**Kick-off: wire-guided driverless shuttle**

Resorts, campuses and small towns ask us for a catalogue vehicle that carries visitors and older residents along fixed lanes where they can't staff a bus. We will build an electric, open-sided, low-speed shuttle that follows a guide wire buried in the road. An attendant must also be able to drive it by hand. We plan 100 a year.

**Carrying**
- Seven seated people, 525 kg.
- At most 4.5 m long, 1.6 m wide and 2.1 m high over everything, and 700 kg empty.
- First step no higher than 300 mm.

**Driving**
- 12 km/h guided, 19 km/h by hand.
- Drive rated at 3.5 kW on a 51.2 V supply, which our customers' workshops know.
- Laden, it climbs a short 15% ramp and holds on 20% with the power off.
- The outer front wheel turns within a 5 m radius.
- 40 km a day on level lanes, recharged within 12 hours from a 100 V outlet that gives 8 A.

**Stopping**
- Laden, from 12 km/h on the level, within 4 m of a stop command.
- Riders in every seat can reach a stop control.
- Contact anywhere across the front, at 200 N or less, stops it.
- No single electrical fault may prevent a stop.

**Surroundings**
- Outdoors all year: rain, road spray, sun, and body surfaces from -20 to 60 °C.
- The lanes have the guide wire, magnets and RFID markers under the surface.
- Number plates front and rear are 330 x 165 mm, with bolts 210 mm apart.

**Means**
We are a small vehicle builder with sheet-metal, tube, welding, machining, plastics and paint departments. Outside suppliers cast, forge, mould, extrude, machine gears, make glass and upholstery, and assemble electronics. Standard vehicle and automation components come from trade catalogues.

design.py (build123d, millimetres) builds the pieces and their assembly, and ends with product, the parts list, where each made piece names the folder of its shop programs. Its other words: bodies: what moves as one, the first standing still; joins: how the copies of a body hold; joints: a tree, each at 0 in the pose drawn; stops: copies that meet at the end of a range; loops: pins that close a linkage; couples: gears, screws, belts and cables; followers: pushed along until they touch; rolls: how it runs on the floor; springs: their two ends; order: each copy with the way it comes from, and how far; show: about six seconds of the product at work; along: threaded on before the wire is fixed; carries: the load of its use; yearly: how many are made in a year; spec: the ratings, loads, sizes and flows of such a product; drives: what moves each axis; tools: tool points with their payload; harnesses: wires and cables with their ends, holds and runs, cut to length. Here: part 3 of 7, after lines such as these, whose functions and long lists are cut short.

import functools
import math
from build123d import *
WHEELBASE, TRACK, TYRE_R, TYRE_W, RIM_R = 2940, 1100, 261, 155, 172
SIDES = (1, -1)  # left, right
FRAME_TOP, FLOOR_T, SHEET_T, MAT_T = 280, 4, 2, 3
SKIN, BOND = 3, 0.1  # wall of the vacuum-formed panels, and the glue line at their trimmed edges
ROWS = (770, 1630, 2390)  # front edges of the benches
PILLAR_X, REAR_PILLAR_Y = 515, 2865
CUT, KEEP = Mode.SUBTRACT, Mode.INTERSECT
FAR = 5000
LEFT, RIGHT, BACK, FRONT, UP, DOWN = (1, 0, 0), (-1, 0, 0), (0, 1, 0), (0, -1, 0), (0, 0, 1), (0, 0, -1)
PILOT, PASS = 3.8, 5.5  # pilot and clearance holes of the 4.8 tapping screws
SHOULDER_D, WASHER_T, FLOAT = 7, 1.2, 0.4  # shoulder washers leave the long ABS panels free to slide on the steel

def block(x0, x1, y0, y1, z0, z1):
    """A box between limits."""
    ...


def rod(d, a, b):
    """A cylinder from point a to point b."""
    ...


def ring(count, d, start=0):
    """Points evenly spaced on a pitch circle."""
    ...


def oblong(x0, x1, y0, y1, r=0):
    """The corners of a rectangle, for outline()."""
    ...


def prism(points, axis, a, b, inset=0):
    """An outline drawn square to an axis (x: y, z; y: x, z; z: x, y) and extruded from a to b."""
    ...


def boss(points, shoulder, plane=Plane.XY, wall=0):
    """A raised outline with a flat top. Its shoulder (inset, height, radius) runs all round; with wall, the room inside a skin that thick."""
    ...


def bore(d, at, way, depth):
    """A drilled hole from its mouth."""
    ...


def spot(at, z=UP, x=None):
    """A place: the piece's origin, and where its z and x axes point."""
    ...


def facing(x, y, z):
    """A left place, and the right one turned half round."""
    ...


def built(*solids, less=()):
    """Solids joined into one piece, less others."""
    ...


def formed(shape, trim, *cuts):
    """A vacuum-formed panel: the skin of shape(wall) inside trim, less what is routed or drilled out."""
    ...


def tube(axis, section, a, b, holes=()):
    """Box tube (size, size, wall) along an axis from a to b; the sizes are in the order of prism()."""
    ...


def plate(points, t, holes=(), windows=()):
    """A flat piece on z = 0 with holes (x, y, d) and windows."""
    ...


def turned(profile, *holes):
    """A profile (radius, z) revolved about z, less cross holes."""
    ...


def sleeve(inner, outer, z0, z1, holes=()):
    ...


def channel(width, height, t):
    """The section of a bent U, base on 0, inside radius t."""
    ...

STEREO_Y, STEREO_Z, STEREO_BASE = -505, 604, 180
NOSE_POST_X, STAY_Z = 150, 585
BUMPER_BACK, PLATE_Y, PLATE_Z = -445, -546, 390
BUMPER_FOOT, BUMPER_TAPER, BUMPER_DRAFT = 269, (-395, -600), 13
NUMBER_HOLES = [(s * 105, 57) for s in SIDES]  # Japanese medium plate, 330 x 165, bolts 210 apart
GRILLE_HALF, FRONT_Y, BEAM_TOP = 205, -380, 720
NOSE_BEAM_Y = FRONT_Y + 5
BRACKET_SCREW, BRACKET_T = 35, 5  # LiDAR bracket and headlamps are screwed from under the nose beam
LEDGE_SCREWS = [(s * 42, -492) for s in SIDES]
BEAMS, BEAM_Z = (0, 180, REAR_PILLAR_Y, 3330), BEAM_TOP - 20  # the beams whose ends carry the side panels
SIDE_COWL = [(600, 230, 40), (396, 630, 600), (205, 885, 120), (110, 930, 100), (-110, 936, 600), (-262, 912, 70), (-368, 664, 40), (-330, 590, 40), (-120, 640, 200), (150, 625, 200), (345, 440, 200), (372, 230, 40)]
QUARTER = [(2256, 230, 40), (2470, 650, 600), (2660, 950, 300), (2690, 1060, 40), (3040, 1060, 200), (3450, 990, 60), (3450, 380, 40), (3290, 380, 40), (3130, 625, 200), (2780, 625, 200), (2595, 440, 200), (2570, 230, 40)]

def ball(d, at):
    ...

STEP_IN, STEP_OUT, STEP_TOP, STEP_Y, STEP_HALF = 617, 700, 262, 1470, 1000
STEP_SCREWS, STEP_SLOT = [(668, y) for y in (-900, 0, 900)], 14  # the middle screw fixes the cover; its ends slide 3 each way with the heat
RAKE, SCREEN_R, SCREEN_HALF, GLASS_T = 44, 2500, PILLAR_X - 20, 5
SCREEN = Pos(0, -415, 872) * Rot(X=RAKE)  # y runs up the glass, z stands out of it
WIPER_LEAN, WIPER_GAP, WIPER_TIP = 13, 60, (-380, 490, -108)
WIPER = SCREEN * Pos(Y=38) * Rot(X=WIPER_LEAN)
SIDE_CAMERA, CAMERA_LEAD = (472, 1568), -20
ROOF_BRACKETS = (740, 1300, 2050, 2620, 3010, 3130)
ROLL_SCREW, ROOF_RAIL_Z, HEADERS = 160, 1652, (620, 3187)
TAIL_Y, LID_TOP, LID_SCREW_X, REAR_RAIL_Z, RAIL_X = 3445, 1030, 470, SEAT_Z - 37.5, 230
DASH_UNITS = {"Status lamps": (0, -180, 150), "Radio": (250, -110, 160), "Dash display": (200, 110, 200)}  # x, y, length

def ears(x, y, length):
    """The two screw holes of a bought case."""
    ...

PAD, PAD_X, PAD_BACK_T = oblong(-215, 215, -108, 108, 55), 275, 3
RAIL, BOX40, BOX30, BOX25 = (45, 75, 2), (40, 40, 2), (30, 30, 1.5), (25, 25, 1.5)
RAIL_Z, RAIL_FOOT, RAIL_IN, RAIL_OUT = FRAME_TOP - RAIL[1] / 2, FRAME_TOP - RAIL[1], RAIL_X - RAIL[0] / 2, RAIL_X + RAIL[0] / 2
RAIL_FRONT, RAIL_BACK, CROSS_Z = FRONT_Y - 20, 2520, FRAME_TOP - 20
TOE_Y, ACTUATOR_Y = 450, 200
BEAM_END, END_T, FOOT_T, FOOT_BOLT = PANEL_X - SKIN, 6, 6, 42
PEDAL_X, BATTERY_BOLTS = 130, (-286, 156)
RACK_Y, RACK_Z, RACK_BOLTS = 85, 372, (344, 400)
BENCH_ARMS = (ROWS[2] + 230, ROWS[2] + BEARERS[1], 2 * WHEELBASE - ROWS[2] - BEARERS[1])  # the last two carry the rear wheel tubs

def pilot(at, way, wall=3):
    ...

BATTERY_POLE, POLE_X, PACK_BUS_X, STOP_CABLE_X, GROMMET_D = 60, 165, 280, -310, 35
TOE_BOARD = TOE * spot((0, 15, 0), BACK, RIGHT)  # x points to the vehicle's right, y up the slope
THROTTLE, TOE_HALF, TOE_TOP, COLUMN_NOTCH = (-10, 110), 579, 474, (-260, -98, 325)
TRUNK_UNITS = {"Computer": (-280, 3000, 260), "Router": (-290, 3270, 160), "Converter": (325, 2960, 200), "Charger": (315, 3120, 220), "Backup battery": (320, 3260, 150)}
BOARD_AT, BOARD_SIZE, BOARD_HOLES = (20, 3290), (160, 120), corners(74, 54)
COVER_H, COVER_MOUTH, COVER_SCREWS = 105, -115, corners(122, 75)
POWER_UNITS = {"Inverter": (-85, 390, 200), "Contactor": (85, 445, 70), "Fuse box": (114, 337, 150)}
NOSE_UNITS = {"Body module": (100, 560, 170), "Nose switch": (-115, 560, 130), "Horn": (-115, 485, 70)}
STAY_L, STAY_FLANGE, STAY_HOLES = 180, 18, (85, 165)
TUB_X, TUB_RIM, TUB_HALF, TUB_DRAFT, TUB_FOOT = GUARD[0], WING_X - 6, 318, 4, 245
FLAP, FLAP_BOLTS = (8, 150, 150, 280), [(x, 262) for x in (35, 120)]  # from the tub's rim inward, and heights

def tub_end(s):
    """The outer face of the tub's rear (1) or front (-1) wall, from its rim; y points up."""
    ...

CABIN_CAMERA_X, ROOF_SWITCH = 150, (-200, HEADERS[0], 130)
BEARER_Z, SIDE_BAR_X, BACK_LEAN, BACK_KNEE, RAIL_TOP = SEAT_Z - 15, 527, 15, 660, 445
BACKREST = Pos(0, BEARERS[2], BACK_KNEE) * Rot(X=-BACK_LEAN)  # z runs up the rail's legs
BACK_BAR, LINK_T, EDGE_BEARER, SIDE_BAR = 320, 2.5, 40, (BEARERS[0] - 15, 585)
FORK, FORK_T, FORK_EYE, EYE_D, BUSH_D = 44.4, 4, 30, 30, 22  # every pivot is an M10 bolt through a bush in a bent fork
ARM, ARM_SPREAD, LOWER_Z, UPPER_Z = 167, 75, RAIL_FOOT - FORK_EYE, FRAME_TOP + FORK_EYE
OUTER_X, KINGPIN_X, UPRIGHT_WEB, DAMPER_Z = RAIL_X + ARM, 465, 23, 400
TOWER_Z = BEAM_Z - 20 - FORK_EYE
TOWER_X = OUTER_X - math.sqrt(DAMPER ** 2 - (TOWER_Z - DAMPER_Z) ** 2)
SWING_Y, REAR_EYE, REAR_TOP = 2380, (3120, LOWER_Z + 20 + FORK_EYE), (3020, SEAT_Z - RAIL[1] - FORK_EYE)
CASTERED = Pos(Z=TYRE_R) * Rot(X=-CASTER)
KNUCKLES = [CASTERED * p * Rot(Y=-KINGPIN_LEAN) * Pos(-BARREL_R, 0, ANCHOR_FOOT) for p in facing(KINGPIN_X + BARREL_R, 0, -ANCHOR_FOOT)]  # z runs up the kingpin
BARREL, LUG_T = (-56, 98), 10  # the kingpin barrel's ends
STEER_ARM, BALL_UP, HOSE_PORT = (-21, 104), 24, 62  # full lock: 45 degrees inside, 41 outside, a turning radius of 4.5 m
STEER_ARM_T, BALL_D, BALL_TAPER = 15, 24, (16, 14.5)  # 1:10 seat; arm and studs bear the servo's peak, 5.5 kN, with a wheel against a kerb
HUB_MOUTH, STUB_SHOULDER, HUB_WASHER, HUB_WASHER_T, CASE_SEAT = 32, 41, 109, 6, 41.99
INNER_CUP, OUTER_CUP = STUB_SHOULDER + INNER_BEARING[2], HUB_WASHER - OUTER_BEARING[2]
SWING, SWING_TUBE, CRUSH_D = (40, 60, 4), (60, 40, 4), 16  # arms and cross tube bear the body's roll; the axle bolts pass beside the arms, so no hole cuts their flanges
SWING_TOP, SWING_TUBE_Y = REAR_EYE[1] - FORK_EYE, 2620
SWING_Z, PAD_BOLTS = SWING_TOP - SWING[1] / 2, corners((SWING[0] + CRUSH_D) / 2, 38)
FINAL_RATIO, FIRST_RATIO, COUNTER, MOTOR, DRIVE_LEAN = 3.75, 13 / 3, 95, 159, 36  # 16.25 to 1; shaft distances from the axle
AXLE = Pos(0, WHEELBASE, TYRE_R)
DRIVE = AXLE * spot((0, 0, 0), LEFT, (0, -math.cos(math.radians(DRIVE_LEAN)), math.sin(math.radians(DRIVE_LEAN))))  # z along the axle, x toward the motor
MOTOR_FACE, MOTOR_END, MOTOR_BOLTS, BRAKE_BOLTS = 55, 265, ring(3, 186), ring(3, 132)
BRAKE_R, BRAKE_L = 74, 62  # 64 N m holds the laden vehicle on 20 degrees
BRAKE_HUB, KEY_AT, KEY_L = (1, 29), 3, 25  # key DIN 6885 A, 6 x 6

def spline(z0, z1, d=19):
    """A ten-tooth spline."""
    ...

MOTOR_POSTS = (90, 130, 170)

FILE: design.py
def make_parking_brake():
    """Two screws in its back draw the armature off, so that a dead vehicle can be pushed."""
    body = turned([(23, 0), (BRAKE_R, 0), (BRAKE_R, BRAKE_L, 2), (0, BRAKE_L), (0, 34), (23, 34), (23, 14.2), (57, 14.2), (57, 5.8), (23, 5.8)], *(bore(6.6, (x, y, 0), UP, BRAKE_L) for x, y in BRAKE_BOLTS))
    return built(body, *(Pos(x, y) * hexagon(13, BRAKE_L, BRAKE_L + 6) for x, y in ring(2, 80, 90)))


def make_brake_key():
    with BuildPart() as key:
        with BuildSketch():
            SlotOverall(KEY_L, 6)
        extrude(amount=6)
        chamfer(key.faces().sort_by(Axis.Z)[0].edges() + key.faces().sort_by(Axis.Z)[-1].edges(), 0.3)
    return key.part


def make_brake_hub():
    return built(spline(*BRAKE_HUB, 42), less=[bore(19.98, (0, 0, 0), UP, 40), block(0, 12.8, -3, 3, *BRAKE_HUB)])


def make_brake_disc():
    return built(bore(110, (0, 0, 6), UP, 8), less=[spline(*BRAKE_HUB, 42.1)])


# ---------------------------------------------------------------- steering
COLUMN_X, COLUMN_RAKE, RACK_END, RACK_TRAVEL, LOCK = 200, 50, 288, 68, 540
RACK_THREAD, BALL_SHANK = 14, 18  # the inner joints screw into the rack by M14 x 1.5
RACK_TUBE_D, RACK_TUBE_END, TIE_ROD_D = 36, RACK_END - RACK_TRAVEL - 2, 16
COLLAR, BOOT_T, BOOT_END = 10, 2.5, 56  # a rack boot's collars, its radial wall, and its end on the tie rod
FOLDS, FOLD_PITCH, FOLD_ROOT, FOLD_CREST = (7, 3), 12, 20.5, 30
COLUMN = Pos(COLUMN_X, RACK_Y, RACK_Z) * Rot(X=COLUMN_RAKE - 90) * Pos(Y=-19)  # z runs up the column
PLATE_AT, PLATE_T, CASE_H, CASE_ROOM, WHEEL_AT = 330, 8, 50, 36, 790
MODULE, WHEEL_TEETH, PINION_TEETH, GEAR_W, BACKLASH = 1.5, 60, 20, 14, 0.12
SERVO_X = -MODULE * (WHEEL_TEETH + PINION_TEETH) / 2
CASE_FOOT = PLATE_AT + PLATE_T
GEAR_AT, COUPLING, COUPLING_BORE = CASE_FOOT + 8, (46, 174), 24  # ends of the double universal joint, DIN 808, and the depth of its bores
SHAFT_FOOT, CASE_DOWELS, DOWEL_DEPTH = COUPLING[1] - COUPLING_BORE + 2, [(-66, -45), (-66, 45)], 10
CASE, CASE_BOLTS, SERVO_BOLTS = (-98, 56, -56, 56), [(x, y) for x in (-88, 46) for y in (-46, 46)], [(SERVO_X + x, y) for x, y in ring(4, 52, 45)]
JOINT_PINS, CROSS_PINS = (COUPLING[0] + 11, COUPLING[1] - 11), (GEAR_AT + 21, WHEEL_AT - 20)


def cross_hole(z, d=6):
    return rod(d, (-40, 0, z), (40, 0, z))


def make_rack_housing():
    end = RACK_TUBE_END
    feet = [part for s in SIDES for part in (block(s * 170, s * 248, 20, 28, RACK_Z - 40, RACK_Z + 40), block(s * 170, s * 190, 28, RACK_Y, RACK_Z - 14, RACK_Z + 14))]
    inside = [rod(22.1, (-end, RACK_Y, RACK_Z), (end, RACK_Y, RACK_Z)), COLUMN * rod(15.1, (0, 0, -22), (0, 0, 42)), COLUMN * rod(24, (0, 0, 21.9), (0, 0, 30.1))]
    inside += [bore(28, (s * end, RACK_Y, RACK_Z), (s, 0, 0), COLLAR) for s in SIDES]  # the inner joints enter the boots' seats
    return built(rod(RACK_TUBE_D, (-end - COLLAR, RACK_Y, RACK_Z), (end + COLLAR, RACK_Y, RACK_Z)), COLUMN * rod(34, (0, 0, -26), (0, 0, 42)), *feet, less=[*inside, *(bore(9, (s * RAIL_X, 20, z), BACK, 8) for s in SIDES for z in RACK_BOLTS)])


def make_rack():
    return built(rod(22, (-RACK_END, 0, 0), (RACK_END, 0, 0)), less=[rod(RACK_THREAD, (s * RACK_END, 0, 0), (s * (RACK_END - BALL_SHANK - 3), 0, 0)) for s in SIDES])


def make_rack_pinion():
    top = COUPLING[0] + COUPLING_BORE - 2
    return turned([(0, -20), (7.5, -20), (7.5, 22), (11.5, 22), (11.5, 30), (7.5, 30), (7.5, 44), (9.98, 44), (9.98, top), (0, top)], cross_hole(JOINT_PINS[0]))


INNER_BALL = (RACK_END + BALL_UP, RACK_Y, RACK_Z)
ARM_ROOT = KNUCKLES[0].z_axis.intersect(Plane.XY.offset(RACK_Z - BALL_UP - STEER_ARM_T / 2))  # the steering arm lies level round the leaning barrel
OUTER_BALL = (ARM_ROOT.X + STEER_ARM[0], ARM_ROOT.Y + STEER_ARM[1], RACK_Z)
TIE_ROD, TIE_ROD_WAY = math.dist(INNER_BALL, OUTER_BALL), (Vector(OUTER_BALL) - INNER_BALL).normalized()


def make_rack_stud():
    return built(ball(BALL_D, (0, 0, 0)), bore(13, (0, 0, 0), DOWN, BALL_UP), hexagon(22, -BALL_UP, 6 - BALL_UP), bore(RACK_THREAD, (0, 0, -BALL_UP), DOWN, BALL_SHANK))


def make_ball_stud():
    """Its taper ends 1 short of the arm's underside, so that the nut draws it tight."""
    top, foot = (d / 2 for d in BALL_TAPER)
    under = -BALL_UP - STEER_ARM_T
    shank = [(0, 0), (7, 0), (7, -14), (top, -BALL_UP), (foot + (top - foot) / STEER_ARM_T, under + 1), (6, under + 1), (6, under - BALL_SHANK), (0, under - BALL_SHANK)]
    return built(ball(BALL_D, (0, 0, 0)), turned(shank))


def make_tie_rod():
    ends = (0, 0, 0), (TIE_ROD, 0, 0)
    parts = [rod(32, (-5, 0, 0), (20, 0, 0)), rod(TIE_ROD_D, *ends), rod(34, (TIE_ROD, 0, -5), (TIE_ROD, 0, 16)), prism(ring(6, 25), "x", 68, 78)]
    return built(*parts, less=[*(ball(BALL_D + 0.1, p) for p in ends), bore(30, (TIE_ROD, 0, -5), DOWN, 5)])


def boot_shape(wall):
    """A rack boot about the inner ball, folded along the rack and along the tie rod; with wall, the room inside it."""
    def half(way, count, d, end):
        folds = [((FOLD_CREST if k % 2 else FOLD_ROOT) - wall, k * FOLD_PITCH / 2) for k in range(2 * count)]
        return spot((0, 0, 0), way, UP) * turned([(0, 0), *folds, *((d / 2 + BOOT_T - wall, z) for z in (end - COLLAR, end)), (0, end)])

    halves = half(RIGHT, FOLDS[0], RACK_TUBE_D, INNER_BALL[0] - RACK_TUBE_END), half(TIE_ROD_WAY, FOLDS[1], TIE_ROD_D, BOOT_END)
    return built(*halves, ball(2 * (FOLD_ROOT - wall) + 1, (0, 0, 0)))


def make_rack_boot():
    """Keeps spray and grit from the rack's teeth and the inner joint; its band clamps are drawn with the collars."""
    return built(boot_shape(0), less=[boot_shape(BOOT_T)])


def make_universal_joint():
    """Takes up angle and offset between rack and column; its two crosses are drawn rigid."""
    low, high = COUPLING
    necks = [p for z in (low + 40, high - 40) for p in ((20, z - 12), (12, z - 4), (12, z + 4), (20, z + 12))]
    crosses = [Rot(Z=a) * rod(12, (-19, 0, z), (19, 0, z)) for z in (low + 40, high - 40) for a in (0, 90)]
    profile = [(0, low + COUPLING_BORE), (10.01, low + COUPLING_BORE), (10.01, low), (20, low), *necks, (20, high), (10.01, high), (10.01, high - COUPLING_BORE), (0, high - COUPLING_BORE)]
    return built(turned(profile, *map(cross_hole, JOINT_PINS)), *crosses)


def make_column_shaft():
    return built(rod(20, (0, 0, SHAFT_FOOT), (0, 0, WHEEL_AT)), less=[cross_hole(z) for z in (JOINT_PINS[1], *CROSS_PINS)])


def gear_face(teeth):
    """An involute outline, 20 degrees, with a tooth on +x."""
    pitch = MODULE * teeth / 2
    base, root, tip = pitch * math.cos(math.radians(20)), pitch - 1.25 * MODULE, pitch + MODULE

    def involute(r):
        angle = math.acos(min(base / r, 1))
        return math.tan(angle) - angle

    def point(k, s, r):
        angle = 2 * math.pi * k / teeth + s * ((math.pi * MODULE / 2 - BACKLASH) / (2 * pitch) + involute(pitch) - involute(r))
        return Vector(r * math.cos(angle), r * math.sin(angle))

    low, edges = max(base, root), []
    for k in range(teeth):
        edges += [Edge.make_three_point_arc(*(point(k, s, r) for r in (low, pitch, tip))) for s in SIDES]
        edges += [Edge.make_line(point(k, s, root), point(k, s, low)) for s in SIDES if low > root]
        edges += [Edge.make_line(point(k, -1, tip), point(k, 1, tip)), Edge.make_line(point(k, 1, root), point(k + 1, -1, root))]
    return Face(Wire(edges))


def gear_blank(teeth, hole, hub, length):
    tip, r = MODULE * (teeth + 2) / 2, hole / 2
    return [(r, 0.5), (r + 0.5, 0), (tip, 0), (tip, GEAR_W), (hub / 2, GEAR_W), (hub / 2, length), (r + 0.5, length), (r, length - 0.5)]


COLUMN_GEAR, SERVO_PINION = gear_blank(WHEEL_TEETH, 20, 32, CASE_ROOM - 8), gear_blank(PINION_TEETH, 14, 25, 26)


def gear(teeth, blank, pin):
    with BuildPart() as part:
        add(turned(blank, cross_hole(21, pin)))
        with BuildSketch():
            Circle(MODULE * teeth)
            add(gear_face(teeth), mode=CUT)
        extrude(amount=GEAR_W, mode=CUT)
    return part.part


def make_column_gear():
    return gear(WHEEL_TEETH, COLUMN_GEAR, 6)


def make_servo_pinion():
    return gear(PINION_TEETH, SERVO_PINION, 4)


def make_column_plate():
    foot = (COLUMN * Pos(Z=PLATE_AT)).position
    beam = (BEAMS[1] + 20 - foot.Y) / math.sin(math.radians(COLUMN_RAKE))
    holes = [(0, 0, 24), (SERVO_X, 0, 36.2), *((x, y, 5) for x, y in CASE_DOWELS), *((x, y, 6) for x, y in CASE_BOLTS), *((x, y, PASS) for x, y in SERVO_BOLTS)]
    return plate([(CASE[0], beam), (CASE[1], beam), (CASE[1], CASE[3], 5), (CASE[0], CASE[3], 5)], PLATE_T, holes)


GEAR_ROOMS = ((0, 99), (SERVO_X, 64))  # x and diameter of the two pockets


def make_gear_case():
    with BuildPart() as part:
        add(block(*CASE, 0, CASE_H))
        with BuildSketch() as room:
            for x, d in GEAR_ROOMS:
                with Locations((x, 0)):
                    Circle(d / 2)
        extrude(room.sketch, CASE_ROOM, mode=CUT)
        add([bore(CASE_SEAT, (0, 0, CASE_ROOM), UP, 12), bore(36, (0, 0, 0), UP, CASE_H), *(bore(6.6, (x, y, 0), UP, CASE_H) for x, y in CASE_BOLTS)], mode=CUT)  # seat for 6004
        add([bore(5, (x, y, 0), UP, DOWEL_DEPTH) for x, y in CASE_DOWELS], mode=CUT)  # the dowels hold the gears' centre distance
    return part.part


def make_column_flange():
    return plate(oblong(*CASE, 5), PLATE_T, [(0, 0, 26), *((x, y, 6.6) for x, y in CASE_BOLTS)])


TUBE_TOP, STALKS_AT, STALK_SCREW = WHEEL_AT - 44, WHEEL_AT - 110, -12


def make_column_tube():
    return sleeve(34, 38, CASE_FOOT + CASE_H + PLATE_T, TUBE_TOP, holes=[cross_hole(STALKS_AT + STALK_SCREW, PILOT)])


def make_column_switch():
    """The right stalk works indicators, lights and horn, the left one the wiper; both are drawn fixed."""
    stalks = [part for s in SIDES for part in (rod(12, (s * 38, 0, 24), (s * 110, 0, 42)), rod(22, (s * 102, 0, 40), (s * 158, 0, 54)))]
    body = prism(oblong(-42, 42, -40, 32, 16), "z", 0, 50)
    return built(body, hexagon(44, -24, 0).rotate(Axis.Z, 90), *stalks, less=[bore(38.4, (0, 0, -30), UP, 90), cross_hole(STALK_SCREW, PASS)])


def make_column_bush():
    return turned([(10.05, 3), (19, 3), (19, 0), (17.02, 0), (17.02, -22), (10.05, -22)])


def make_steering_wheel():
    hub = turned([(10, -40), (16, -40), (16, -8), (48, 8), (48, 34, 12), (0, 38), (0, 0), (10, 0)], cross_hole(-20))
    spokes = [Rot(Z=a) * prism([(40, 10), (165, 34), (165, 46), (40, 28)], "y", -16, 16) for a in (0, 90, 180)]
    return built(hub, Pos(Z=40) * Rot(Z=45) * Solid.make_torus(165, 14), *spokes)


def make_steering_servo():
    body = [bore(62, (0, 0, 0), DOWN, 60), prism(oblong(-30, 30, -30, 30, 6), "z", -175, -60), bore(36, (0, 0, 0), UP, 4), *sockets("Steering servo")]
    return built(*body, less=[rod(14.1, (0, 0, -31), (0, 0, 4)), rod(26, (0, 0, -30.1), (0, 0, -19.9)), *(bore(5, (x - SERVO_X, y, 0), DOWN, 12) for x, y in SERVO_BOLTS)])


def make_servo_output():
    return turned([(0, -30), (12, -30), (12, -20), (7, -20), (7, 43), (0, 43)], cross_hole(GEAR_AT + 21 - PLATE_AT, 4))


# ---------------------------------------------------------------- pedals and brake actuator
PEDAL = Pos(PEDAL_X, TOE_Y - 20 - FORK_EYE, CROSS_Z)
PAD_AT, PAD_LEAN = (50, 225), 12  # the foot pushes 210 from the pivot and the pushrod stands at 45: 4.7 to 1, so 400 N give 65 bar
PEDAL_PAD = PEDAL * Pos(0, *PAD_AT) * Rot(X=PAD_LEAN - 90)
CYLINDER_Z, ACTUATOR_Z, PEDAL_SWING, ACTUATOR_STROKE = 215, 180, 18, 25
SWITCH_PORT = (-24, TOE_Y + 118, CYLINDER_Z)  # M10 x 1


def make_pedal_lever():
    low, high = (tuple((Pos(PAD_AT) * Rot(Z=PAD_LEAN) * Pos(Y=s * 22)).position)[:2] for s in (-1, 1))
    return plate([(-10, -95, 8), (10, -95, 8), (10, -30, 20), (24, -8, 20), (22, 30, 30), (66, 125, 80), low, high, (30, 235, 8), (38, 128, 70), (-26, 10, 24), (-22, -14, 20), (-10, -32, 20)], 8, [(0, 0, EYE_D + 0.2)])


def make_pedal_plate():
    return plate(oblong(-45, 45, -30, 30, 10), FORK_T)


def make_pedal_rubber():
    return plate(oblong(-45, 45, -30, 30, 10), MAT_T)


def hanger(y):
    """The flange by which a unit is bolted under a pedal member."""
    return block(-54, 54, y - 18, y + 18, CROSS_Z - 28, CROSS_Z - 20).cut(*(bore(9, (s * FOOT_BOLT, y, CROSS_Z), DOWN, 40) for s in SIDES))


def make_master_cylinder():
    body = [rod(36, (0, TOE_Y - 18, CYLINDER_Z), (0, TOE_Y + 130, CYLINDER_Z)), prism(oblong(-24, 24, TOE_Y + 40, TOE_Y + 115, 10), "z", CYLINDER_Z + 10, 272)]
    return built(hanger(TOE_Y), *body, *sockets("Master cylinder"), bore(20, SWITCH_PORT, LEFT, 12), less=[bore(19.1, (0, TOE_Y - 18, CYLINDER_Z), BACK, 80), bore(10, SWITCH_PORT, LEFT, 12)])


def make_pressure_switch():
    return built(hexagon(22, 0, 10), bore(20, (0, 0, 10), UP, 22), bore(10, (0, 0, 0), DOWN, 9))


def make_brake_piston():
    return turned([(0, 0), (5, 0, 4.9), (5, 24), (9.5, 24), (9.5, 84), (0, 84)])


def make_brake_actuator():
    body = [prism(oblong(-26, 26, ACTUATOR_Z - 22, CROSS_Z - 24, 16), "y", ACTUATOR_Y - 60, ACTUATOR_Y + 70), bore(36, (0, ACTUATOR_Y, ACTUATOR_Z), BACK, 160)]
    return built(hanger(ACTUATOR_Y), *body, less=[bore(20.1, (0, ACTUATOR_Y + 70, ACTUATOR_Z), BACK, 100)])


def make_actuator_rod():
    return turned([(0, 0), (10, 0, 9.9), (10, 120), (0, 120)])


def make_throttle_base():
    return built(cased(60, 50, 40), less=[block(-12.2, 12.2, -30, 30, 4, 50), rod(8.1, (-26, 0, 22), (26, 0, 22))])


def make_throttle_treadle():
    return built(rod(8, (-25, 0, 22), (25, 0, 22)), prism([(-12, 12, 8), (14, 12), (60, 52), (50, 58), (-12, 32, 8)], "x", -12, 12), prism([(35, 50), (150, 72), (149, 80), (34, 58)], "x", -28, 28))


# ---------------------------------------------------------------- switch bumper
# It hangs on two hinges under the nose beam, so a touch anywhere, 50 N low down to 140 N at the top edge, works both switches.
CARRIER_T, ARM_T, BUMPER_ARM_X, BUMPER_SWING = 3, 4, 205, 2.5
CARRIER_Y, BUMPER_HINGE = PLATE_Y + SKIN + CARRIER_T, (NOSE_BEAM_Y, BEAM_TOP - 30 - FORK_EYE)
BUMPER_ROD_Z, BUMPER_SEAT, SWITCH_Y = FRAME_TOP + 42, -435, -365  # the rods' height; front and back of the brackets on the rails
BUMPER_SPRING, ROD_END, ROD_THREAD, ROD_HOLE = BUMPER_SEAT - CARRIER_Y, BUMPER_SEAT + FORK_T - CARRIER_Y, 14, 19
ROD_SHOULDER = round(BUMPER_SPRING - (BUMPER_HINGE[1] - BUMPER_ROD_Z + 10) * math.tan(math.radians(BUMPER_SWING)), 1)
BUMPER_ROD = [(0, 0), (10, 0), (10, ROD_SHOULDER), (6, ROD_SHOULDER), (6, ROD_END - 0.5), (5.5, ROD_END), (0, ROD_END)]
BUMPER_BEAM = Pos(0, BUMPER_TAPER[0], BUMPER_FOOT) * Rot(X=-math.degrees(math.atan2(BUMPER_DRAFT, BUMPER_TAPER[0] - BUMPER_TAPER[1]))) * Pos(0, -75, SKIN + 12.5)  # lies in the shell's lower flange
BEAM_SCREWS = [s * x for x in (120, 350) for s in SIDES]


def make_bumper_carrier():
    low, half = BUMPER_ROD_Z - PLATE_Z - 18, RAIL_X + 15
    edge = [(s * x, z, r) for s in SIDES for x, z, r in ((175, 25, 20), (175, low, 8), (half, low, 8), (half, 76, 10))[::s]]
    return plate(edge, CARRIER_T, [(x, z, 8) for x, z in NUMBER_HOLES])


def make_bumper_arm():
    """Comes down behind the fascia's recess, and forward through its window to beam and carrier."""
    y, z = BUMPER_HINGE
    foot = [tuple((BUMPER_BEAM * Pos(0, v, 12.5)).position)[1:] for v in (-30, 30)]
    edge = [(CARRIER_Y, 460), (CARRIER_Y, 310), *foot, (-322, 470, 40), (-322, 580, 60), (y + 22, z + 24, 22), (y - 24, z + 24, 22), (y - 24, z - 20, 22), (-358, 570, 40), (-358, 480, 25)]
    return plate(edge, ARM_T, [(y, z, EYE_D + 0.2)], [[(-515, 435, 10), (-515, 330, 10), (-450, 328, 15), (-364, 452, 10)]])


def make_bumper_beam():
    return tube("x", BOX25, -465, 465, [pilot((x, 0, -12.5), UP) for x in BEAM_SCREWS])


def make_bumper_rod():
    return turned(BUMPER_ROD, bore(8, (0, 0, ROD_END), DOWN, ROD_THREAD), bore(6.8, (0, 0, ROD_END), DOWN, ROD_HOLE - 1.3))


def make_bumper_bracket():
    """The front leg seats the spring and stops the rod both ways, which passes it freely; the rear leg carries the switch."""
    half, z = (SWITCH_Y - BUMPER_SEAT) / 2, BUMPER_ROD_Z - FRAME_TOP
    holes = [prism(oblong(-7.5, 7.5, z - 10.5, z + 7.5, 7), "y", -half, 0), bore(16.5, (0, half, z), FRONT, FORK_T)]
    return built(prism(channel(2 * (half - FORK_T), z + 18, FORK_T), "x", -18, 18), less=holes)


def make_bumper_spring():
    return sleeve(22, 27, 0, BUMPER_SPRING)


def make_bumper_switch():
    """Two nuts on its barrel set it 1 clear of the rod; the plunger has 6 to spare at the bumper's stop."""
    return built(rod(16, (0, -18, 0), (0, 16, 0)), prism(oblong(-15, 15, -12, 12, 4), "y", 16, 60), less=[bore(10.1, (0, -18, 0), BACK, 58)])


def make_switch_plunger():
    return built(rod(10, (0, BUMPER_SEAT + FORK_T + 2 + 5.3 + 1 - SWITCH_Y, 0), (0, 18, 0)))


# ---------------------------------------------------------------- wiper
WIPER_HEAD = (15.2, 30)


def make_wiper_motor():
    case = [prism(oblong(-35, WIPER_GAP + 20, -24, 14, 12), "z", -58, -16), rod(52, (-150, -12, -52), (-30, -12, -52)), *(rod(16, (x, 0, -16), (x, 0, 15)) for x in (0, WIPER_GAP)), rod(9.9, (WIPER_GAP, 0, 15), (WIPER_GAP, 0, 30.2)), bore(8, (WIPER_GAP, 0, 30.2), UP, 11)]
    return built(*case, less=[rod(10.1, (0, 0, -41), (0, 0, 15)), rod(24, (0, 0, -40.1), (0, 0, -29.9))])


def serration(z0, z1):
    """The 18 teeth by which the spindle drives its arm."""
    return prism([p for tooth in zip(ring(18, 9.9), ring(18, 8.7, 10)) for p in tooth], "z", z0, z1)


def make_wiper_spindle():
    return built(turned([(0, -40), (11, -40), (11, -30), (5, -30), (5, WIPER_HEAD[0]), (4, WIPER_HEAD[0]), (4, 41), (0, 41)]), serration(WIPER_HEAD[0], WIPER_HEAD[1] - 0.5))


def wiper_arm(eye):
    """A cast head, the hinge and spring housing, and a cranked rod."""
    tip, root = Vector(WIPER_TIP), Vector(0, 0, 23)
    hinge, housing, crank = (root + (tip - root) * part + (0, 0, lift) for part, lift in ((0.08, 8), (0.3, 18), (0.62, 22)))
    across_arm = (tip - root).cross(Vector(UP)).normalized() * 11
    parts = [rod(24, *((0, 0, z) for z in WIPER_HEAD)), rod(13, root, hinge), rod(18, hinge - across_arm, hinge + across_arm), rod(15, hinge, housing), ball(16, housing), rod(7, housing, crank), ball(8, crank), rod(7, crank, tip)]
    return built(*parts, bore(16, tip - (0, 0, 6), UP, 12), less=[eye, bore(6.1, tip - (0, 0, 10), UP, 20)])


def make_wiper_arm():
    return wiper_arm(serration(0, 40))


def make_idler_arm():
    return wiper_arm(bore(10, (0, 0, 0), UP, 40))


def make_wiper_blade():
    x, y, z = WIPER_TIP
    link = prism(oblong(x - 10, x + WIPER_GAP + 10, y - 9, y + 9, 8), "z", z - 11, z - 6.2)
    pins = [part for dx in (0, WIPER_GAP) for part in (bore(6, (x + dx, y, z - 7), UP, 14), bore(10, (x + dx, y, z + 6.2), UP, 2))]
    mid = (SCREEN.inverse() * WIPER * Pos(WIPER_TIP)).position.Y
    lip = math.sqrt(SCREEN_R ** 2 - x ** 2) - SCREEN_R + 0.6
    rubber = prism(oblong(mid - 330, mid + 330, lip, lip + 9), "x", x - 1.5, x + 1.5)
    bow = prism([(mid - 320, lip + 7), (mid + 320, lip + 7), (mid + 320, lip + 13), (mid + 30, lip + 24), (mid - 30, lip + 24), (mid - 320, lip + 13)], "x", x - 5, x + 5)
    bow -= [prism([(mid + at - 62, lip + 9), (mid + at + 62, lip + 9), (mid + at, lip + top)], "x", x - 5, x + 5) for at, top in ((-235, 12), (-85, 16), (85, 16), (235, 12))]
    return built(link, *pins, *(WIPER.inverse() * SCREEN * part for part in (rubber, bow)))


# ---------------------------------------------------------------- sensors and electrical units
LIDAR_Y, LIDAR_Z, LIDAR_LEAD, BRACKET_Y = -502, 904, -36, -532

def on_motor(x, y, z):
    """A point or direction, given level about the motor's axis, in the motor's own frame."""
    return tuple(((DRIVE.inverse() * AXLE) * Pos(x, y, z)).position)


STUD, SOCKET_H, SWITCH_DEPTH = "ring M8", 8, 50
SOCKETS = {  # kind, foot, direction, and for a stud the way its cable leaves
    "Battery": {**{pole: (STUD, (POLE_X - 12, s * BATTERY_POLE, 150), LEFT, DOWN) for pole, s in zip("+-", SIDES)}, "bus": ("Deutsch 8", (POLE_X - 20, 0, 195), LEFT)},
    "Main switch": {pole: (STUD, (s * 24, 0, -SWITCH_DEPTH), DOWN, FRONT) for pole, s in zip(("out", "in"), SIDES)},
    "Fuse box": {"in+": (STUD, (20, -22, 60), UP, FRONT), "in-": (STUD, (-20, -22, 60), UP, FRONT), "out+": (STUD, (-15, 20, 60), UP, LEFT), "out-": (STUD, (-60, -22, 60), UP, FRONT),
                 "converter": ("M12 power", (30, 38, 35), BACK), "charger": ("M12 power", (58, 38, 35), BACK), "steering": ("M12 power", (60, -22, 60), UP)},
    "Contactor": {"in": (STUD, (20, 4, 60), UP, LEFT), "out": (STUD, (-20, 4, 60), UP, BACK), "coil": ("Superseal 4", (0, 30, 35), BACK)},
    "Inverter": {"+": (STUD, (55, 59, 60), UP, BACK), "-": (STUD, (50, -55, 60), UP, FRONT), **{phase: (STUD, (85 - x, -55, 60), UP, BACK) for phase, x in zip("UVW", MOTOR_POSTS)},
                 "bus": ("Deutsch 8", (60, 80, 35), BACK), "encoder": ("Deutsch 6", (-70, 80, 35), BACK)},
    "Motor stator": {**{phase: (STUD, on_motor(x, 0, 95), on_motor(*UP), on_motor(*FRONT)) for phase, x in zip("UVW", MOTOR_POSTS)}, "encoder": ("lead", on_motor(225, -64, 48), on_motor(0, -0.8, 0.6))},
    "Parking brake": {"coil": ("lead", on_motor(30, 0, BRAKE_R), on_motor(*UP))},
    "Converter": {"in": ("M12 power", (-100, -45, 50), RIGHT), "front": ("Powerpole 2", (-100, 25, 52), RIGHT), "trunk": ("Deutsch 6", (-100, 40, 20), RIGHT),
                  "key": ("M8 3", (-100, -10, 30), RIGHT), "backup": ("SB50", (70, 30, 67), UP)},
    "Charger": {"out": ("M12 power", (-110, -40, 55), RIGHT), "mains": ("M12 power", (95, 70, 50), BACK), "earth": (STUD, (110, -40, 50), LEFT, FRONT), "interlock": ("M8 4", (-110, -5, 60), RIGHT)},
    "Earth stud": {"lead": (STUD, (0, 0, 0), UP, RIGHT)},
    "Backup battery": {"poles": ("SB50", (50, -25, 95), UP)},
    "Computer": {"nose": ("M12 8", (130, -70, 62), LEFT), "supply": ("Deutsch 2", (130, 35, 22), LEFT), "bus": ("M12 4", (130, 40, 62), LEFT), "router": ("M12 8", (130, 80, 62), LEFT),
                 "roof": ("M12 8", (-130, -75, 55), RIGHT), "camera": ("M12 8", (-130, -40, 55), RIGHT), "aerial": ("SMA", (-130, 30, 55), RIGHT)},
    "Router": {"data": ("M12 8", (80, -28, 25), LEFT), "supply": ("Superseal 2", (80, 28, 20), LEFT), "aerial": ("SMA", (-80, -28, 25), RIGHT)},
    "Body module": {"feed": ("Powerpole 2", (-60, -40, 40), UP), "bus": ("M12 4", (-60, -5, 40), UP), "lamps": ("Deutsch 12", (-60, 40, 40), UP), "dash": ("M23 19", (20, 30, 40), UP), "chassis": ("M23 19", (-60, -65, 22), FRONT),
                    "stalks": ("M12 8", (60, 65, 30), BACK)},
    "Brake actuator": {"lead": ("lead", (0, ACTUATOR_Y - 60, ACTUATOR_Z + 20), FRONT), "release": ("M8 3", (-26, ACTUATOR_Y - 45, ACTUATOR_Z + 10), RIGHT)},
    "Ethernet switch": {"uplink": ("M12 8", (-65, 22, 17), RIGHT), **{f"port {k + 1}": ("M12 8", (x, 35, 17), BACK) for k, x in enumerate((-45, -15, 15, 45))}},
    "Floor sensor": {"bus": ("Deutsch 8", (70, 55, 22), BACK)},
    "Steering servo": {"supply": ("M12 power", (-30, 0, -155), RIGHT), "bus": ("M12 4", (-30, 0, -115), RIGHT), "enable": ("M8 3", (-30, 0, -85), RIGHT)},
    "Dash display": {"lead": ("M8 4", (-6, 0, 0), DOWN), "key": ("M8 4", (6, 0, 0), DOWN)},
    "Stereo camera": {"data": ("M12 8", (-80, 55, 0), BACK)},
    "Master cylinder": {port: ("fitting", (x, TOE_Y + y, CYLINDER_Z), way) for port, x, y, way in (("left", -17, 70, RIGHT), ("right", -17, 92, RIGHT), ("rear", 0, 130, BACK))},
    **{name: {"lead": socket} for name, *socket in (
        ("Guide sensor", "lead", (0, -25, 40), FRONT), ("Horn", "Superseal 2", (0, -30, 20), FRONT), ("Bumper switch", "lead", (0, 60, 0), BACK), ("Stop box", "M8 4", (0, -30, 0), DOWN),
        ("Wiper motor", "lead", (20, -5, -58), DOWN), ("Left headlamp", "Superseal 3", (310, -405, 745), BACK), ("Right headlamp", "Superseal 3", (-310, -405, 745), BACK), ("Front camera", "lead", (15, -20, 40), LEFT),
        ("Pressure switch", "M8 3", (0, 0, 32), UP), ("Throttle base", "M8 3", (0, 0, 0), DOWN), ("Status lamps", "M8 4", (0, 0, 0), DOWN), ("Radio", "M8 3", (0, 0, 0), DOWN),
        ("Charge inlet", "lead", (0, 0, -25), DOWN), ("Fog lamp", "M8 3", (0, 0, -25), DOWN), ("Tail lamp", "M8 4", (0, 0, -25), DOWN), ("Side marker", "M8 3", (0, 0, -24), DOWN), ("Lidar", "M8 4", (LIDAR_LEAD, 0, 0), DOWN),
        ("Camera", "M8 4", (0, CAMERA_LEAD, 0), DOWN), ("AI camera", "M8 4", (-42, -175, -85), BACK), ("GPS aerial", "SMA", (0, 0, -8), DOWN), ("Mobile aerial", "SMA", (0, 0, -8), DOWN),
        ("Reversing lamp", "M8 3", (0, 0, -25), DOWN), ("Plate lamp", "M8 3", (0, 0, -25), DOWN), ("Column switch", "lead", (0, -33, 0), DOWN))},
}
FLUSH, SHROUDS = ("lead", "M8 3", "M8 4"), {"Deutsch": 28, "Superseal": 28, "Powerpole": 28, "SB50": 36}


def sockets(name):
    """The studs with their nuts, round sockets and shrouds of a bought unit."""
    for kind, at, way, *_ in SOCKETS.get(name, {}).values():
        place, family = spot(at, way), kind.split()[0]
        if kind == STUD:
            yield from (place * part for part in (bore(22, (0, 0, 0), UP, SOCKET_H), bore(8, (0, 0, 0), UP, 20), hexagon(13, SOCKET_H + 2.5, 17)))
        elif family in SHROUDS:
            yield spot(at, way, across(way)) * block(-SHROUDS[family] / 2, SHROUDS[family] / 2, -10, 10, 0, SOCKET_H)
        elif kind not in FLUSH:
            yield bore({"M12": 16, "M23": 26, "SMA": 7, "fitting": 12}[family], at, way, SOCKET_H)


def across(way):
    """The direction of a socket's row of pins."""
    return BACK if way[0] else LEFT


def make_lidar_bracket():
    t, back = BRACKET_T, LIDAR_Y + 42
    section = [(NOSE_BEAM_Y + 15, BEAM_TOP), (BRACKET_Y, BEAM_TOP, 6 + t), (BRACKET_Y, LIDAR_Z, 6 + t), (back, LIDAR_Z), (back, LIDAR_Z - t), (BRACKET_Y + t, LIDAR_Z - t, 6), (BRACKET_Y + t, BEAM_TOP + t, 6), (NOSE_BEAM_Y + 15, BEAM_TOP + t)]
    holes = [bore(6.6, (0, LIDAR_Y, LIDAR_Z), DOWN, t), bore(18, (LIDAR_LEAD, LIDAR_Y, LIDAR_Z), DOWN, t), bore(5, (0, BRACKET_Y + 40, BEAM_TOP), UP, t),
             *(bore(PASS, (x, y, BEAM_TOP), UP, t) for x, y in LEDGE_SCREWS), *(bore(5, (s * BRACKET_SCREW, NOSE_BEAM_Y, BEAM_TOP), UP, t) for s in SIDES)]
    return built(prism(section, "x", -56, 56), less=[prism(oblong(-32, 32, BEAM_TOP + 22, LIDAR_Z - 40, 6), "y", BRACKET_Y, BRACKET_Y + t), *holes])


def make_lidar():
    return turned([(3.175, 0), (51.5, 0, 2), (51.5, 18), (20, 18), (20, 56), (51.5, 56), (51.5, 72, 6), (0, 72), (0, 9), (3.175, 9)])  # 1/4-20 socket


def make_lidar_window():
    return sleeve(94, 101, 18, 56)


def make_stereo_camera():
    lenses = [bore(24, (s * STEREO_BASE / 2, 10, 0), FRONT, 20) for s in SIDES]
    z = STAY_Z + 15 - STEREO_Z
    return built(prism(oblong(-125, 125, -24, 24, 10), "y", 10, 55), block(-NOSE_POST_X - 12, NOSE_POST_X + 12, 22, 48, z, z + 3), *lenses, *sockets("Stereo camera"), less=[bore(PASS, (s * NOSE_POST_X, 35, z), UP, 3) for s in SIDES])


def make_camera():
    """A 30 mm cube on a foot with one screw at the origin; it looks along -y."""
    return built(prism(oblong(-15, 15, 0, 30, 5), "y", -38, -8), block(-9, 9, -10, 8, 0, 3), bore(18, (0, -38, 15), FRONT, 7), less=[bore(PASS, (0, 0, 0), UP, 3)])


def make_front_camera():
    return built(prism(oblong(-15, 15, 20, 50, 5), "y", -48, -10), block(-9, 9, -24, 8, 0, 3), block(-9, 9, -24, -12, 0, 22), bore(18, (0, -48, 35), FRONT, 7), less=[bore(PASS, (0, 0, 0), UP, 3)])


def make_ai_camera():
    arm = prism([(12, 0), (-120, 0), (-190, -60), (-184, -60), (-119, -3), (12, -3)], "x", -25, 25)
    return built(arm, prism(oblong(-60, 60, -115, -58, 10), "y", -250, -175), bore(34, (0, -250, -90), FRONT, 20), less=[bore(PASS, (s * 15, 0, 0), DOWN, 3) for s in SIDES])


def make_gps_aerial():
    return turned([(0, -16), (7, -16), (7, 0), (45, 0), (42, 22, 16), (0, 26)])


def make_mobile_aerial():
    return built(boss(oblong(-24, 24, -60, 60, 23), [(0, 0), (8, 38, 7)]), bore(14, (0, 0, 0), DOWN, 16))


def cased(length, width, height, fins=0, name=None):
    """A bought case on z = 0 with a screw ear at each end, and its sockets."""
    grooves = [block(x - 3, x + 3, -width, width, height - 8, height) for x in (length * ((k + 1) / (fins + 1) - 0.5) for k in range(fins))]
    return built(prism(oblong(-length / 2, length / 2, -width / 2, width / 2, 5), "z", 0, height), prism(oblong(-length / 2 - 17, length / 2 + 17, -12, 12, 5), "z", 0, 3), *sockets(name),
                 less=[*grooves, *(bore(PASS, (x, y, 0), UP, 3) for x, y in ears(0, 0, length))])


def make_computer():
    return cased(TRUNK_UNITS["Computer"][2], 200, 90, 12, "Computer")


def make_router():
    return cased(TRUNK_UNITS["Router"][2], 90, 40, name="Router")


def make_converter():
    return cased(TRUNK_UNITS["Converter"][2], 130, 75, 9, "Converter")


def make_charger():
    return cased(TRUNK_UNITS["Charger"][2], 140, 85, 10, "Charger")


def make_backup_battery():
    return cased(TRUNK_UNITS["Backup battery"][2], 95, 95, name="Backup battery")


def make_inverter():
    return cased(POWER_UNITS["Inverter"][2], 160, 60, name="Inverter")


def make_contactor():
    return cased(POWER_UNITS["Contactor"][2], 60, 60, name="Contactor")


def make_fuse_box():
    return cased(POWER_UNITS["Fuse box"][2], 76, 60, name="Fuse box")


def make_body_module():
    return cased(NOSE_UNITS["Body module"][2], 130, 40, name="Body module")


def make_horn():
    mouth = turned([(0, 30), (20, 30), (28, 62), (25, 62), (10, 38), (0, 38)])
    return built(cased(NOSE_UNITS["Horn"][2], 60, 36, name="Horn"), mouth)


def make_ethernet_switch():
    return cased(ROOF_SWITCH[2], 70, 30, name="Ethernet switch")


def make_floor_sensor():
    return cased(200, 110, 45, name="Floor sensor")


def make_guide_sensor():
    return built(prism(oblong(-200, 200, -25, 25, 8), "z", 0, 12), *(prism(oblong(x - 32, x + 32, -25, 25, 8), "z", 12, 75) for x in (-168, 0, 168)), less=[bore(PASS, (s * 85, 0, 0), UP, 12) for s in SIDES])


def make_status_lamps():
    return built(cased(DASH_UNITS["Status lamps"][2], 40, 44), *(bore(34, (x, -20, 23), FRONT, 8) for x in (-48, 0, 48)))


def make_radio():
    return built(cased(DASH_UNITS["Radio"][2], 120, 50), *(bore(18, (s * 55, 60, 25), BACK, 12) for s in SIDES))


def make_dash_display():
    return built(cased(DASH_UNITS["Dash display"][2], 70, 12), prism([(-33, 10), (33, 10), (-8, 78, 6), (-33, 70, 6)], "x", -96, 96))


BATTERY = (BATTERY_BOLTS[0] + 11, BATTERY_BOLTS[1] - 11, 95, 225)  # ends, half depth and height


def make_battery():
    x0, x1, half, height = BATTERY
    return built(prism(oblong(x0, x1, -half, half, 10), "z", 0, height), block(x0 - 22, x1 + 22, -25, 25, 0, FOOT_T), *(bore(30, (x1, s * BATTERY_POLE, 150), LEFT, 8) for s in SIDES), *sockets("Battery"), less=[bore(9, (x, 0, 0), UP, FOOT_T) for x in BATTERY_BOLTS])


def make_earth_stud():
    return built(*sockets("Earth stud"))


def make_main_switch():
    """Its knob is drawn on, and fixed."""
    body = prism(oblong(-38, 38, -26, 26, 20), "z", -SWITCH_DEPTH, -SKIN)
    return built(body, rod(24, (0, 0, -SKIN), (0, 0, 10)), rod(21, (0, 0, 10), (0, 0, 15)), prism(oblong(-3, 3, -10, 10, 2), "z", 15, 26), *sockets("Main switch"))


BOOT = [(0, 1), (14.5, 1), (14.5, 28, 6), (0, 28)]


def make_terminal_boot():
    """Pushed over a stud, its nut and the cable's lug; it grips the stud's collar with 7% of stretch, and its neck closes on the cable."""
    cable = spot((0, 0, SOCKET_H + 5.5), LEFT)
    neck, room = (cable * turned([(0, 0), (root, 0), (root, 16), (tip, 24), (tip, 27), (0, 27)]) for root, tip in ((10.5, 7), (8.5, 5.1)))
    return built(turned(BOOT), neck, less=[bore(20.6, (0, 0, 0), UP, 25), room])


def make_conduit_boot():
    """The same, with a hood that hangs down over a conduit's end."""
    hood = prism([(-14, 4), (14, 4), (14, 27, 13), (-14, 27, 13)], "x", 0, 34)
    room = prism([(-11, SOCKET_H - 1), (11, SOCKET_H - 1), (11, 25, 10.5), (-11, 25, 10.5)], "x", 0, 34)
    return built(turned(BOOT), hood, less=[bore(20.6, (0, 0, 0), UP, 25), room, block(14.5, 34, -11, 11, 0, 10)])


BRIDGE_H, BRIDGE_T = 8, 5


def make_tie_bridge():
    return plate([(s * x, y, r) for s in SIDES for x, y, r in ((4, 3, 1), (4, 0, 0), (16, 0, 0), (16, BRIDGE_H, 4))[::s]], BRIDGE_T)


def make_tie_mount():
    return built(block(-10, 10, -10, 10, 0, 1.5), block(-6, 6, -3, 3, 0, 5), less=[block(-3, 3, -4, 4, 1.5, 3.5)])


def make_control_board():
    x, y = (size / 2 for size in BOARD_SIZE)
    return plate(oblong(-x, x, -y, y), 1.6, [(*p, 3.2) for p in BOARD_HOLES])


def board_cover_shape(wall):
    return boss(oblong(-105, 105, COVER_MOUTH - 40, 90, 25), [(-62, -20), (-60, SKIN, 6), (0, SKIN, 5), (7, COVER_H, 12)], wall=wall)


def make_board_cover():
    return formed(board_cover_shape, block(-132, 132, COVER_MOUTH, 105, -1, FAR), *(bore(PASS, (x, y, 0), UP, SKIN) for x, y in COVER_SCREWS))


def make_cable_entry():
    """A foam block that shuts the cover's mouth under the cables."""
    return built(board_cover_shape(SKIN) & block(-FAR, FAR, COVER_MOUTH + 1, COVER_MOUTH + 16, 1, FAR), block(-100, 100, COVER_MOUTH + 1, COVER_MOUTH + 16, 0, 2), less=[prism(oblong(-70, 75, COVER_H - 24, FAR, 10), "y", -FAR, 0)])


# ---------------------------------------------------------------- standard parts
ACROSS_FLATS = {6: 10, 8: 13, 10: 16, 12: 18, 16: 24}


def hexagon(flats, z0, z1):
    return prism(ring(6, flats / math.cos(math.pi / 6)), "z", z0, z1)


def hex_bolt(d, length):
    return built(hexagon(ACROSS_FLATS[d], 0, {6: 4, 8: 5.3, 10: 6.4}[d]), bore(d, (0, 0, 0), DOWN, length))


def cap_screw(d, length):
    head = {5: 8.5, 6: 10, 6.35: 9.5, 10: 16, 12: 18}[d]
    return turned([(0, -length), (d / 2, -length), (d / 2, 0), (head / 2, 0), (head / 2, d), (0, d)], hexagon(0.8 * d, d / 2, d))


def button_screw(d, length):
    r, top = {5: (4.75, 2.75), 6: (5.25, 3.3)}[d]
    return turned([(0, -length), (d / 2, -length), (d / 2, 0), (r, 0), (r, 0.4), (r - 0.5, 0.4 * top), (0.4 * r, top), (0, top)], hexagon(d - 2.4, 1.2, 4))


def tapping_screw(length):
    return turned([(0, -length), (0.5, -length), (2.4, 3.8 - length), (2.4, 0), (4.55, 0), (4.55, 2.3), (3, 4), (0, 4)], block(-2, 2, -0.5, 0.5, 2, 4), block(-0.5, 0.5, -2, 2, 2, 4))


def pan_screw():
    return turned([(0, -6), (1.5, -6), (1.5, 0), (2.8, 0), (2.8, 1.1), (1.6, 2.4), (0, 2.4)])


def lock_nut(d):
    body, top = {6: (5.2, 7), 8: (6.8, 9.2), 10: (8.4, 11.4), 12: (10.8, 14.4), 16: (14.8, 19.6)}[d]
    return built(hexagon(ACROSS_FLATS[d], 0, body), bore(0.85 * ACROSS_FLATS[d], (0, 0, 0), UP, top), less=[bore(d, (0, 0, 0), UP, top)])


def make_weld_nut():
    return built(hexagon(11, 0, 5), less=[bore(6, (0, 0, 0), UP, 5)])


def panel_nut(d):
    return built(hexagon(d + 6, 0, 5), less=[bore(d, (0, 0, 0), UP, 5)])


def shoulder_washer(t):
    """Its shoulder stands on z = 0 and passes a sheet that thick."""
    return turned([(2.6, 0), (SHOULDER_D / 2, 0), (SHOULDER_D / 2, t + FLOAT), (6.5, t + FLOAT), (6.5, t + FLOAT + WASHER_T), (2.6, t + FLOAT + WASHER_T)])


# ---------------------------------------------------------------- where each copy stands
def sided(point, s):
    return (s * point[0], point[1], point[2])


def on_seats(places):
    return [seat * place for seat in SEATS[:2] for place in places]


def on_kingpins(z):
    """A plate square to each kingpin; the right one is turned over."""
    return [KNUCKLES[0] * Pos(Z=z), KNUCKLES[1] * Pos(Z=z + LUG_T) * Rot(X=180)]


def made(folder, material="mild steel S235", finish="#18181a paint"):
    return {"folder": folder, "material": material, "finish": finish}


def bought(name, finish, grams, material, threads=()):
    return {"bought": name, "finish": finish, "grams": grams, "material": material} | ({"threads": threads} if threads else {})


def thread(d, at, way, length, male=False, pitch=None):
    return {"male": male, "d": d, "pitch": pitch or {5: 0.8, 6: 1, 8: 1.25, 10: 1.5, 12: 1.75}[d], "from": list(at), "to": list(Vector(at) + Vector(way) * length)}


def thread_under(d, bolt, grip, length):
    """The tapped hole of a bolt that stands at that place."""
    return thread(d, (bolt * Pos(Z=-grip)).position, -bolt.z_axis.direction, length)


def placed(piece, name):
    return [place * piece for place in PLACES[name]]


BLUE, GREY, ALU = "#0b3fb0 paint", "#77767a paint", "aluminium 5052-H32"
TRANSAXLE = "cart transaxle gearbox 16.25:1 with differential and half shafts"
TRACTION_MOTOR = "AC traction motor 48 V 3.5 kW, 17 N m, with encoder and thermistor, IP65"
STEERING_RACK = "rack and pinion steering gearbox, 136 mm in 3 turns"
TRACK_ROD = "adjustable tie rod 120 mm with 24 mm ball joints, inner M14 x 1.5, outer 1:10 taper and M12, with rack bellows and band clamps"
STEERING_SERVO = "servo motor 48 V 400 W with driver, safe torque off, absolute encoder and 6:1 planetary head, IP65"
BRAKE_ACTUATOR = "ball screw linear actuator 12 V 150 W, 1500 N, 60 mm/s, stroke 25, CAN, applies a preset force when its release input drops, IP67"
PARKING_BRAKE = "spring-applied electromagnetic holding and emergency stop brake 64 N m, 30 kJ a stop from 3200 rpm, 12 V 46 W, IP65, with splined hub and hand release screws"
BUMPER_SWITCH = "sealed plunger limit switch, 2 positive-opening NC contacts, opens at 2 mm of 20, spring return, M16 barrel, IP67"
MIRRORS = "pair of door mirrors on sprung friction ball joints"
WIPER_MOTOR = "oscillating wiper gear motor 12 V 30 W with twin spindles and park switch"

HANDS, CORNERS = ("left", "right"), ("front left", "front right", "rear left", "rear right")
HERE = [Location()]
SEATS = [Pos(Y=y) for y in ROWS]
KICK_CAPS = [Location(), Pos(Y=SIDE_COWL[0][0] + QUARTER[0][0]) * Rot(Z=180)]
TUBS = facing(0, WHEELBASE, 0)
FLAP_SEATS = [tub * tub_end(s) * Pos(s * x, z) for s, tub in zip(SIDES, TUBS) for x, z in FLAP_BOLTS]
TUB_SCREWS = [spot((s * (TUB_X + SKIN), y, BEARER_Z - 15 - z), (s, 0, 0)) for y in BENCH_ARMS[1:] for z in STAY_HOLES for s in SIDES]
STEP_SLIDES = [p * Pos(x, y, STEP_TOP - SKIN) for p in facing(0, STEP_Y, 0) for x, y in STEP_SCREWS if y]
ROOF_SLIDES = [spot((s * (PILLAR_X - 20), y, ROOF_RAIL_Z), (-s, 0, 0)) for y in ROOF_BRACKETS for s in SIDES]
WHEELS = [axle * spot((s * KINGPIN_X, 0, 0), (s, 0, 0), UP) for axle in (CASTERED, AXLE) for s in SIDES]
INNER_BEARINGS, OUTER_BEARINGS = ([p * spot((0, 0, z), way) for p in WHEELS[:2]] for z, way in ((INNER_CUP, DOWN), (OUTER_CUP, UP)))
WISHBONES = [p * Pos(Z=z) for p in facing(RAIL_X, 0, 0) for z in (LOWER_Z, UPPER_Z)]
EYES = [p * spot((x, y, 0), BACK) for p in WISHBONES for x, y in ((0, ARM_SPREAD), (0, -ARM_SPREAD), (ARM, 0))] + [*(spot((s * RAIL_X, SWING_Y, LOWER_Z), (s, 0, 0)) for s in SIDES), PEDAL * spot((0, 0, 0), LEFT)]
EYES += [spot((s * BUMPER_ARM_X, *BUMPER_HINGE), (s, 0, 0)) for s in SIDES]
FORKS = [
    *(spot((s * RAIL_X, t * ARM_SPREAD, z), (0, 0, way), (t * way, 0, 0)) for s in SIDES for z, way in ((RAIL_FOOT, -1), (FRAME_TOP, 1)) for t in SIDES),  # 1 to 8: wishbones
    *(spot((s * TOWER_X, 0, TOWER_Z + FORK_EYE), DOWN, LEFT) for s in SIDES),  # 9, 10: front dampers
    *(spot((s * RAIL_X, y, z + FORK_EYE), DOWN, (0, s, 0)) for y, z in ((SWING_Y, LOWER_Z), REAR_TOP) for s in SIDES),  # 11 to 14: swing arm, rear dampers
    PEDAL * spot((0, FORK_EYE, 0), FRONT, UP),  # 15: brake pedal
    *(spot((s * RAIL_X, REAR_EYE[0], REAR_EYE[1] - FORK_EYE), UP, (0, -s, 0)) for s in SIDES),  # 16, 17: on the swing arm
    *(spot((s * BUMPER_ARM_X, BUMPER_HINGE[0], BUMPER_HINGE[1] + FORK_EYE), DOWN, (0, s, 0)) for s in SIDES),  # 18, 19: bumper
]
PIVOTS = [p * Pos(Z=FORK_EYE) for p in FORKS] + [Pos(s * OUTER_X, 0, z) for s in SIDES for z in (LOWER_Z, UPPER_Z, DAMPER_Z)]
DAMPER_EYES = [*(((s * OUTER_X, 0, DAMPER_Z), (s * TOWER_X, 0, TOWER_Z), BACK) for s in SIDES), *(((s * RAIL_X, *REAR_EYE), (s * RAIL_X, *REAR_TOP), LEFT) for s in SIDES)]
DAMPERS = [spot(low, Vector(high) - low, Vector(pin).cross(Vector(high) - low)) for low, high, pin in DAMPER_EYES]
AXLE_BOLTS = [spot((s * RAIL_X + x, WHEELBASE + y, SWING_TOP - SWING[1]), DOWN) for s in SIDES for x, y in PAD_BOLTS]
MOTOR_AT, SERVO_AT = DRIVE * Pos(X=MOTOR), COLUMN * Pos(X=SERVO_X) * Rot(Z=180 / PINION_TEETH)
THROTTLE_AT = TOE_BOARD * Pos(*THROTTLE, FLOOR_T)
BULKHEAD, GUIDE_SENSOR = spot((0, REAR_PILLAR_Y - 20, 0), FRONT, LEFT), spot((0, FRONT_Y, CROSS_Z - 20), DOWN, LEFT)
BAR_AT = BACKREST * Pos(Z=BACK_BAR)
PADS = [BAR_AT * spot((s * PAD_X, -12.5, -12), FRONT, LEFT) for s in SIDES]
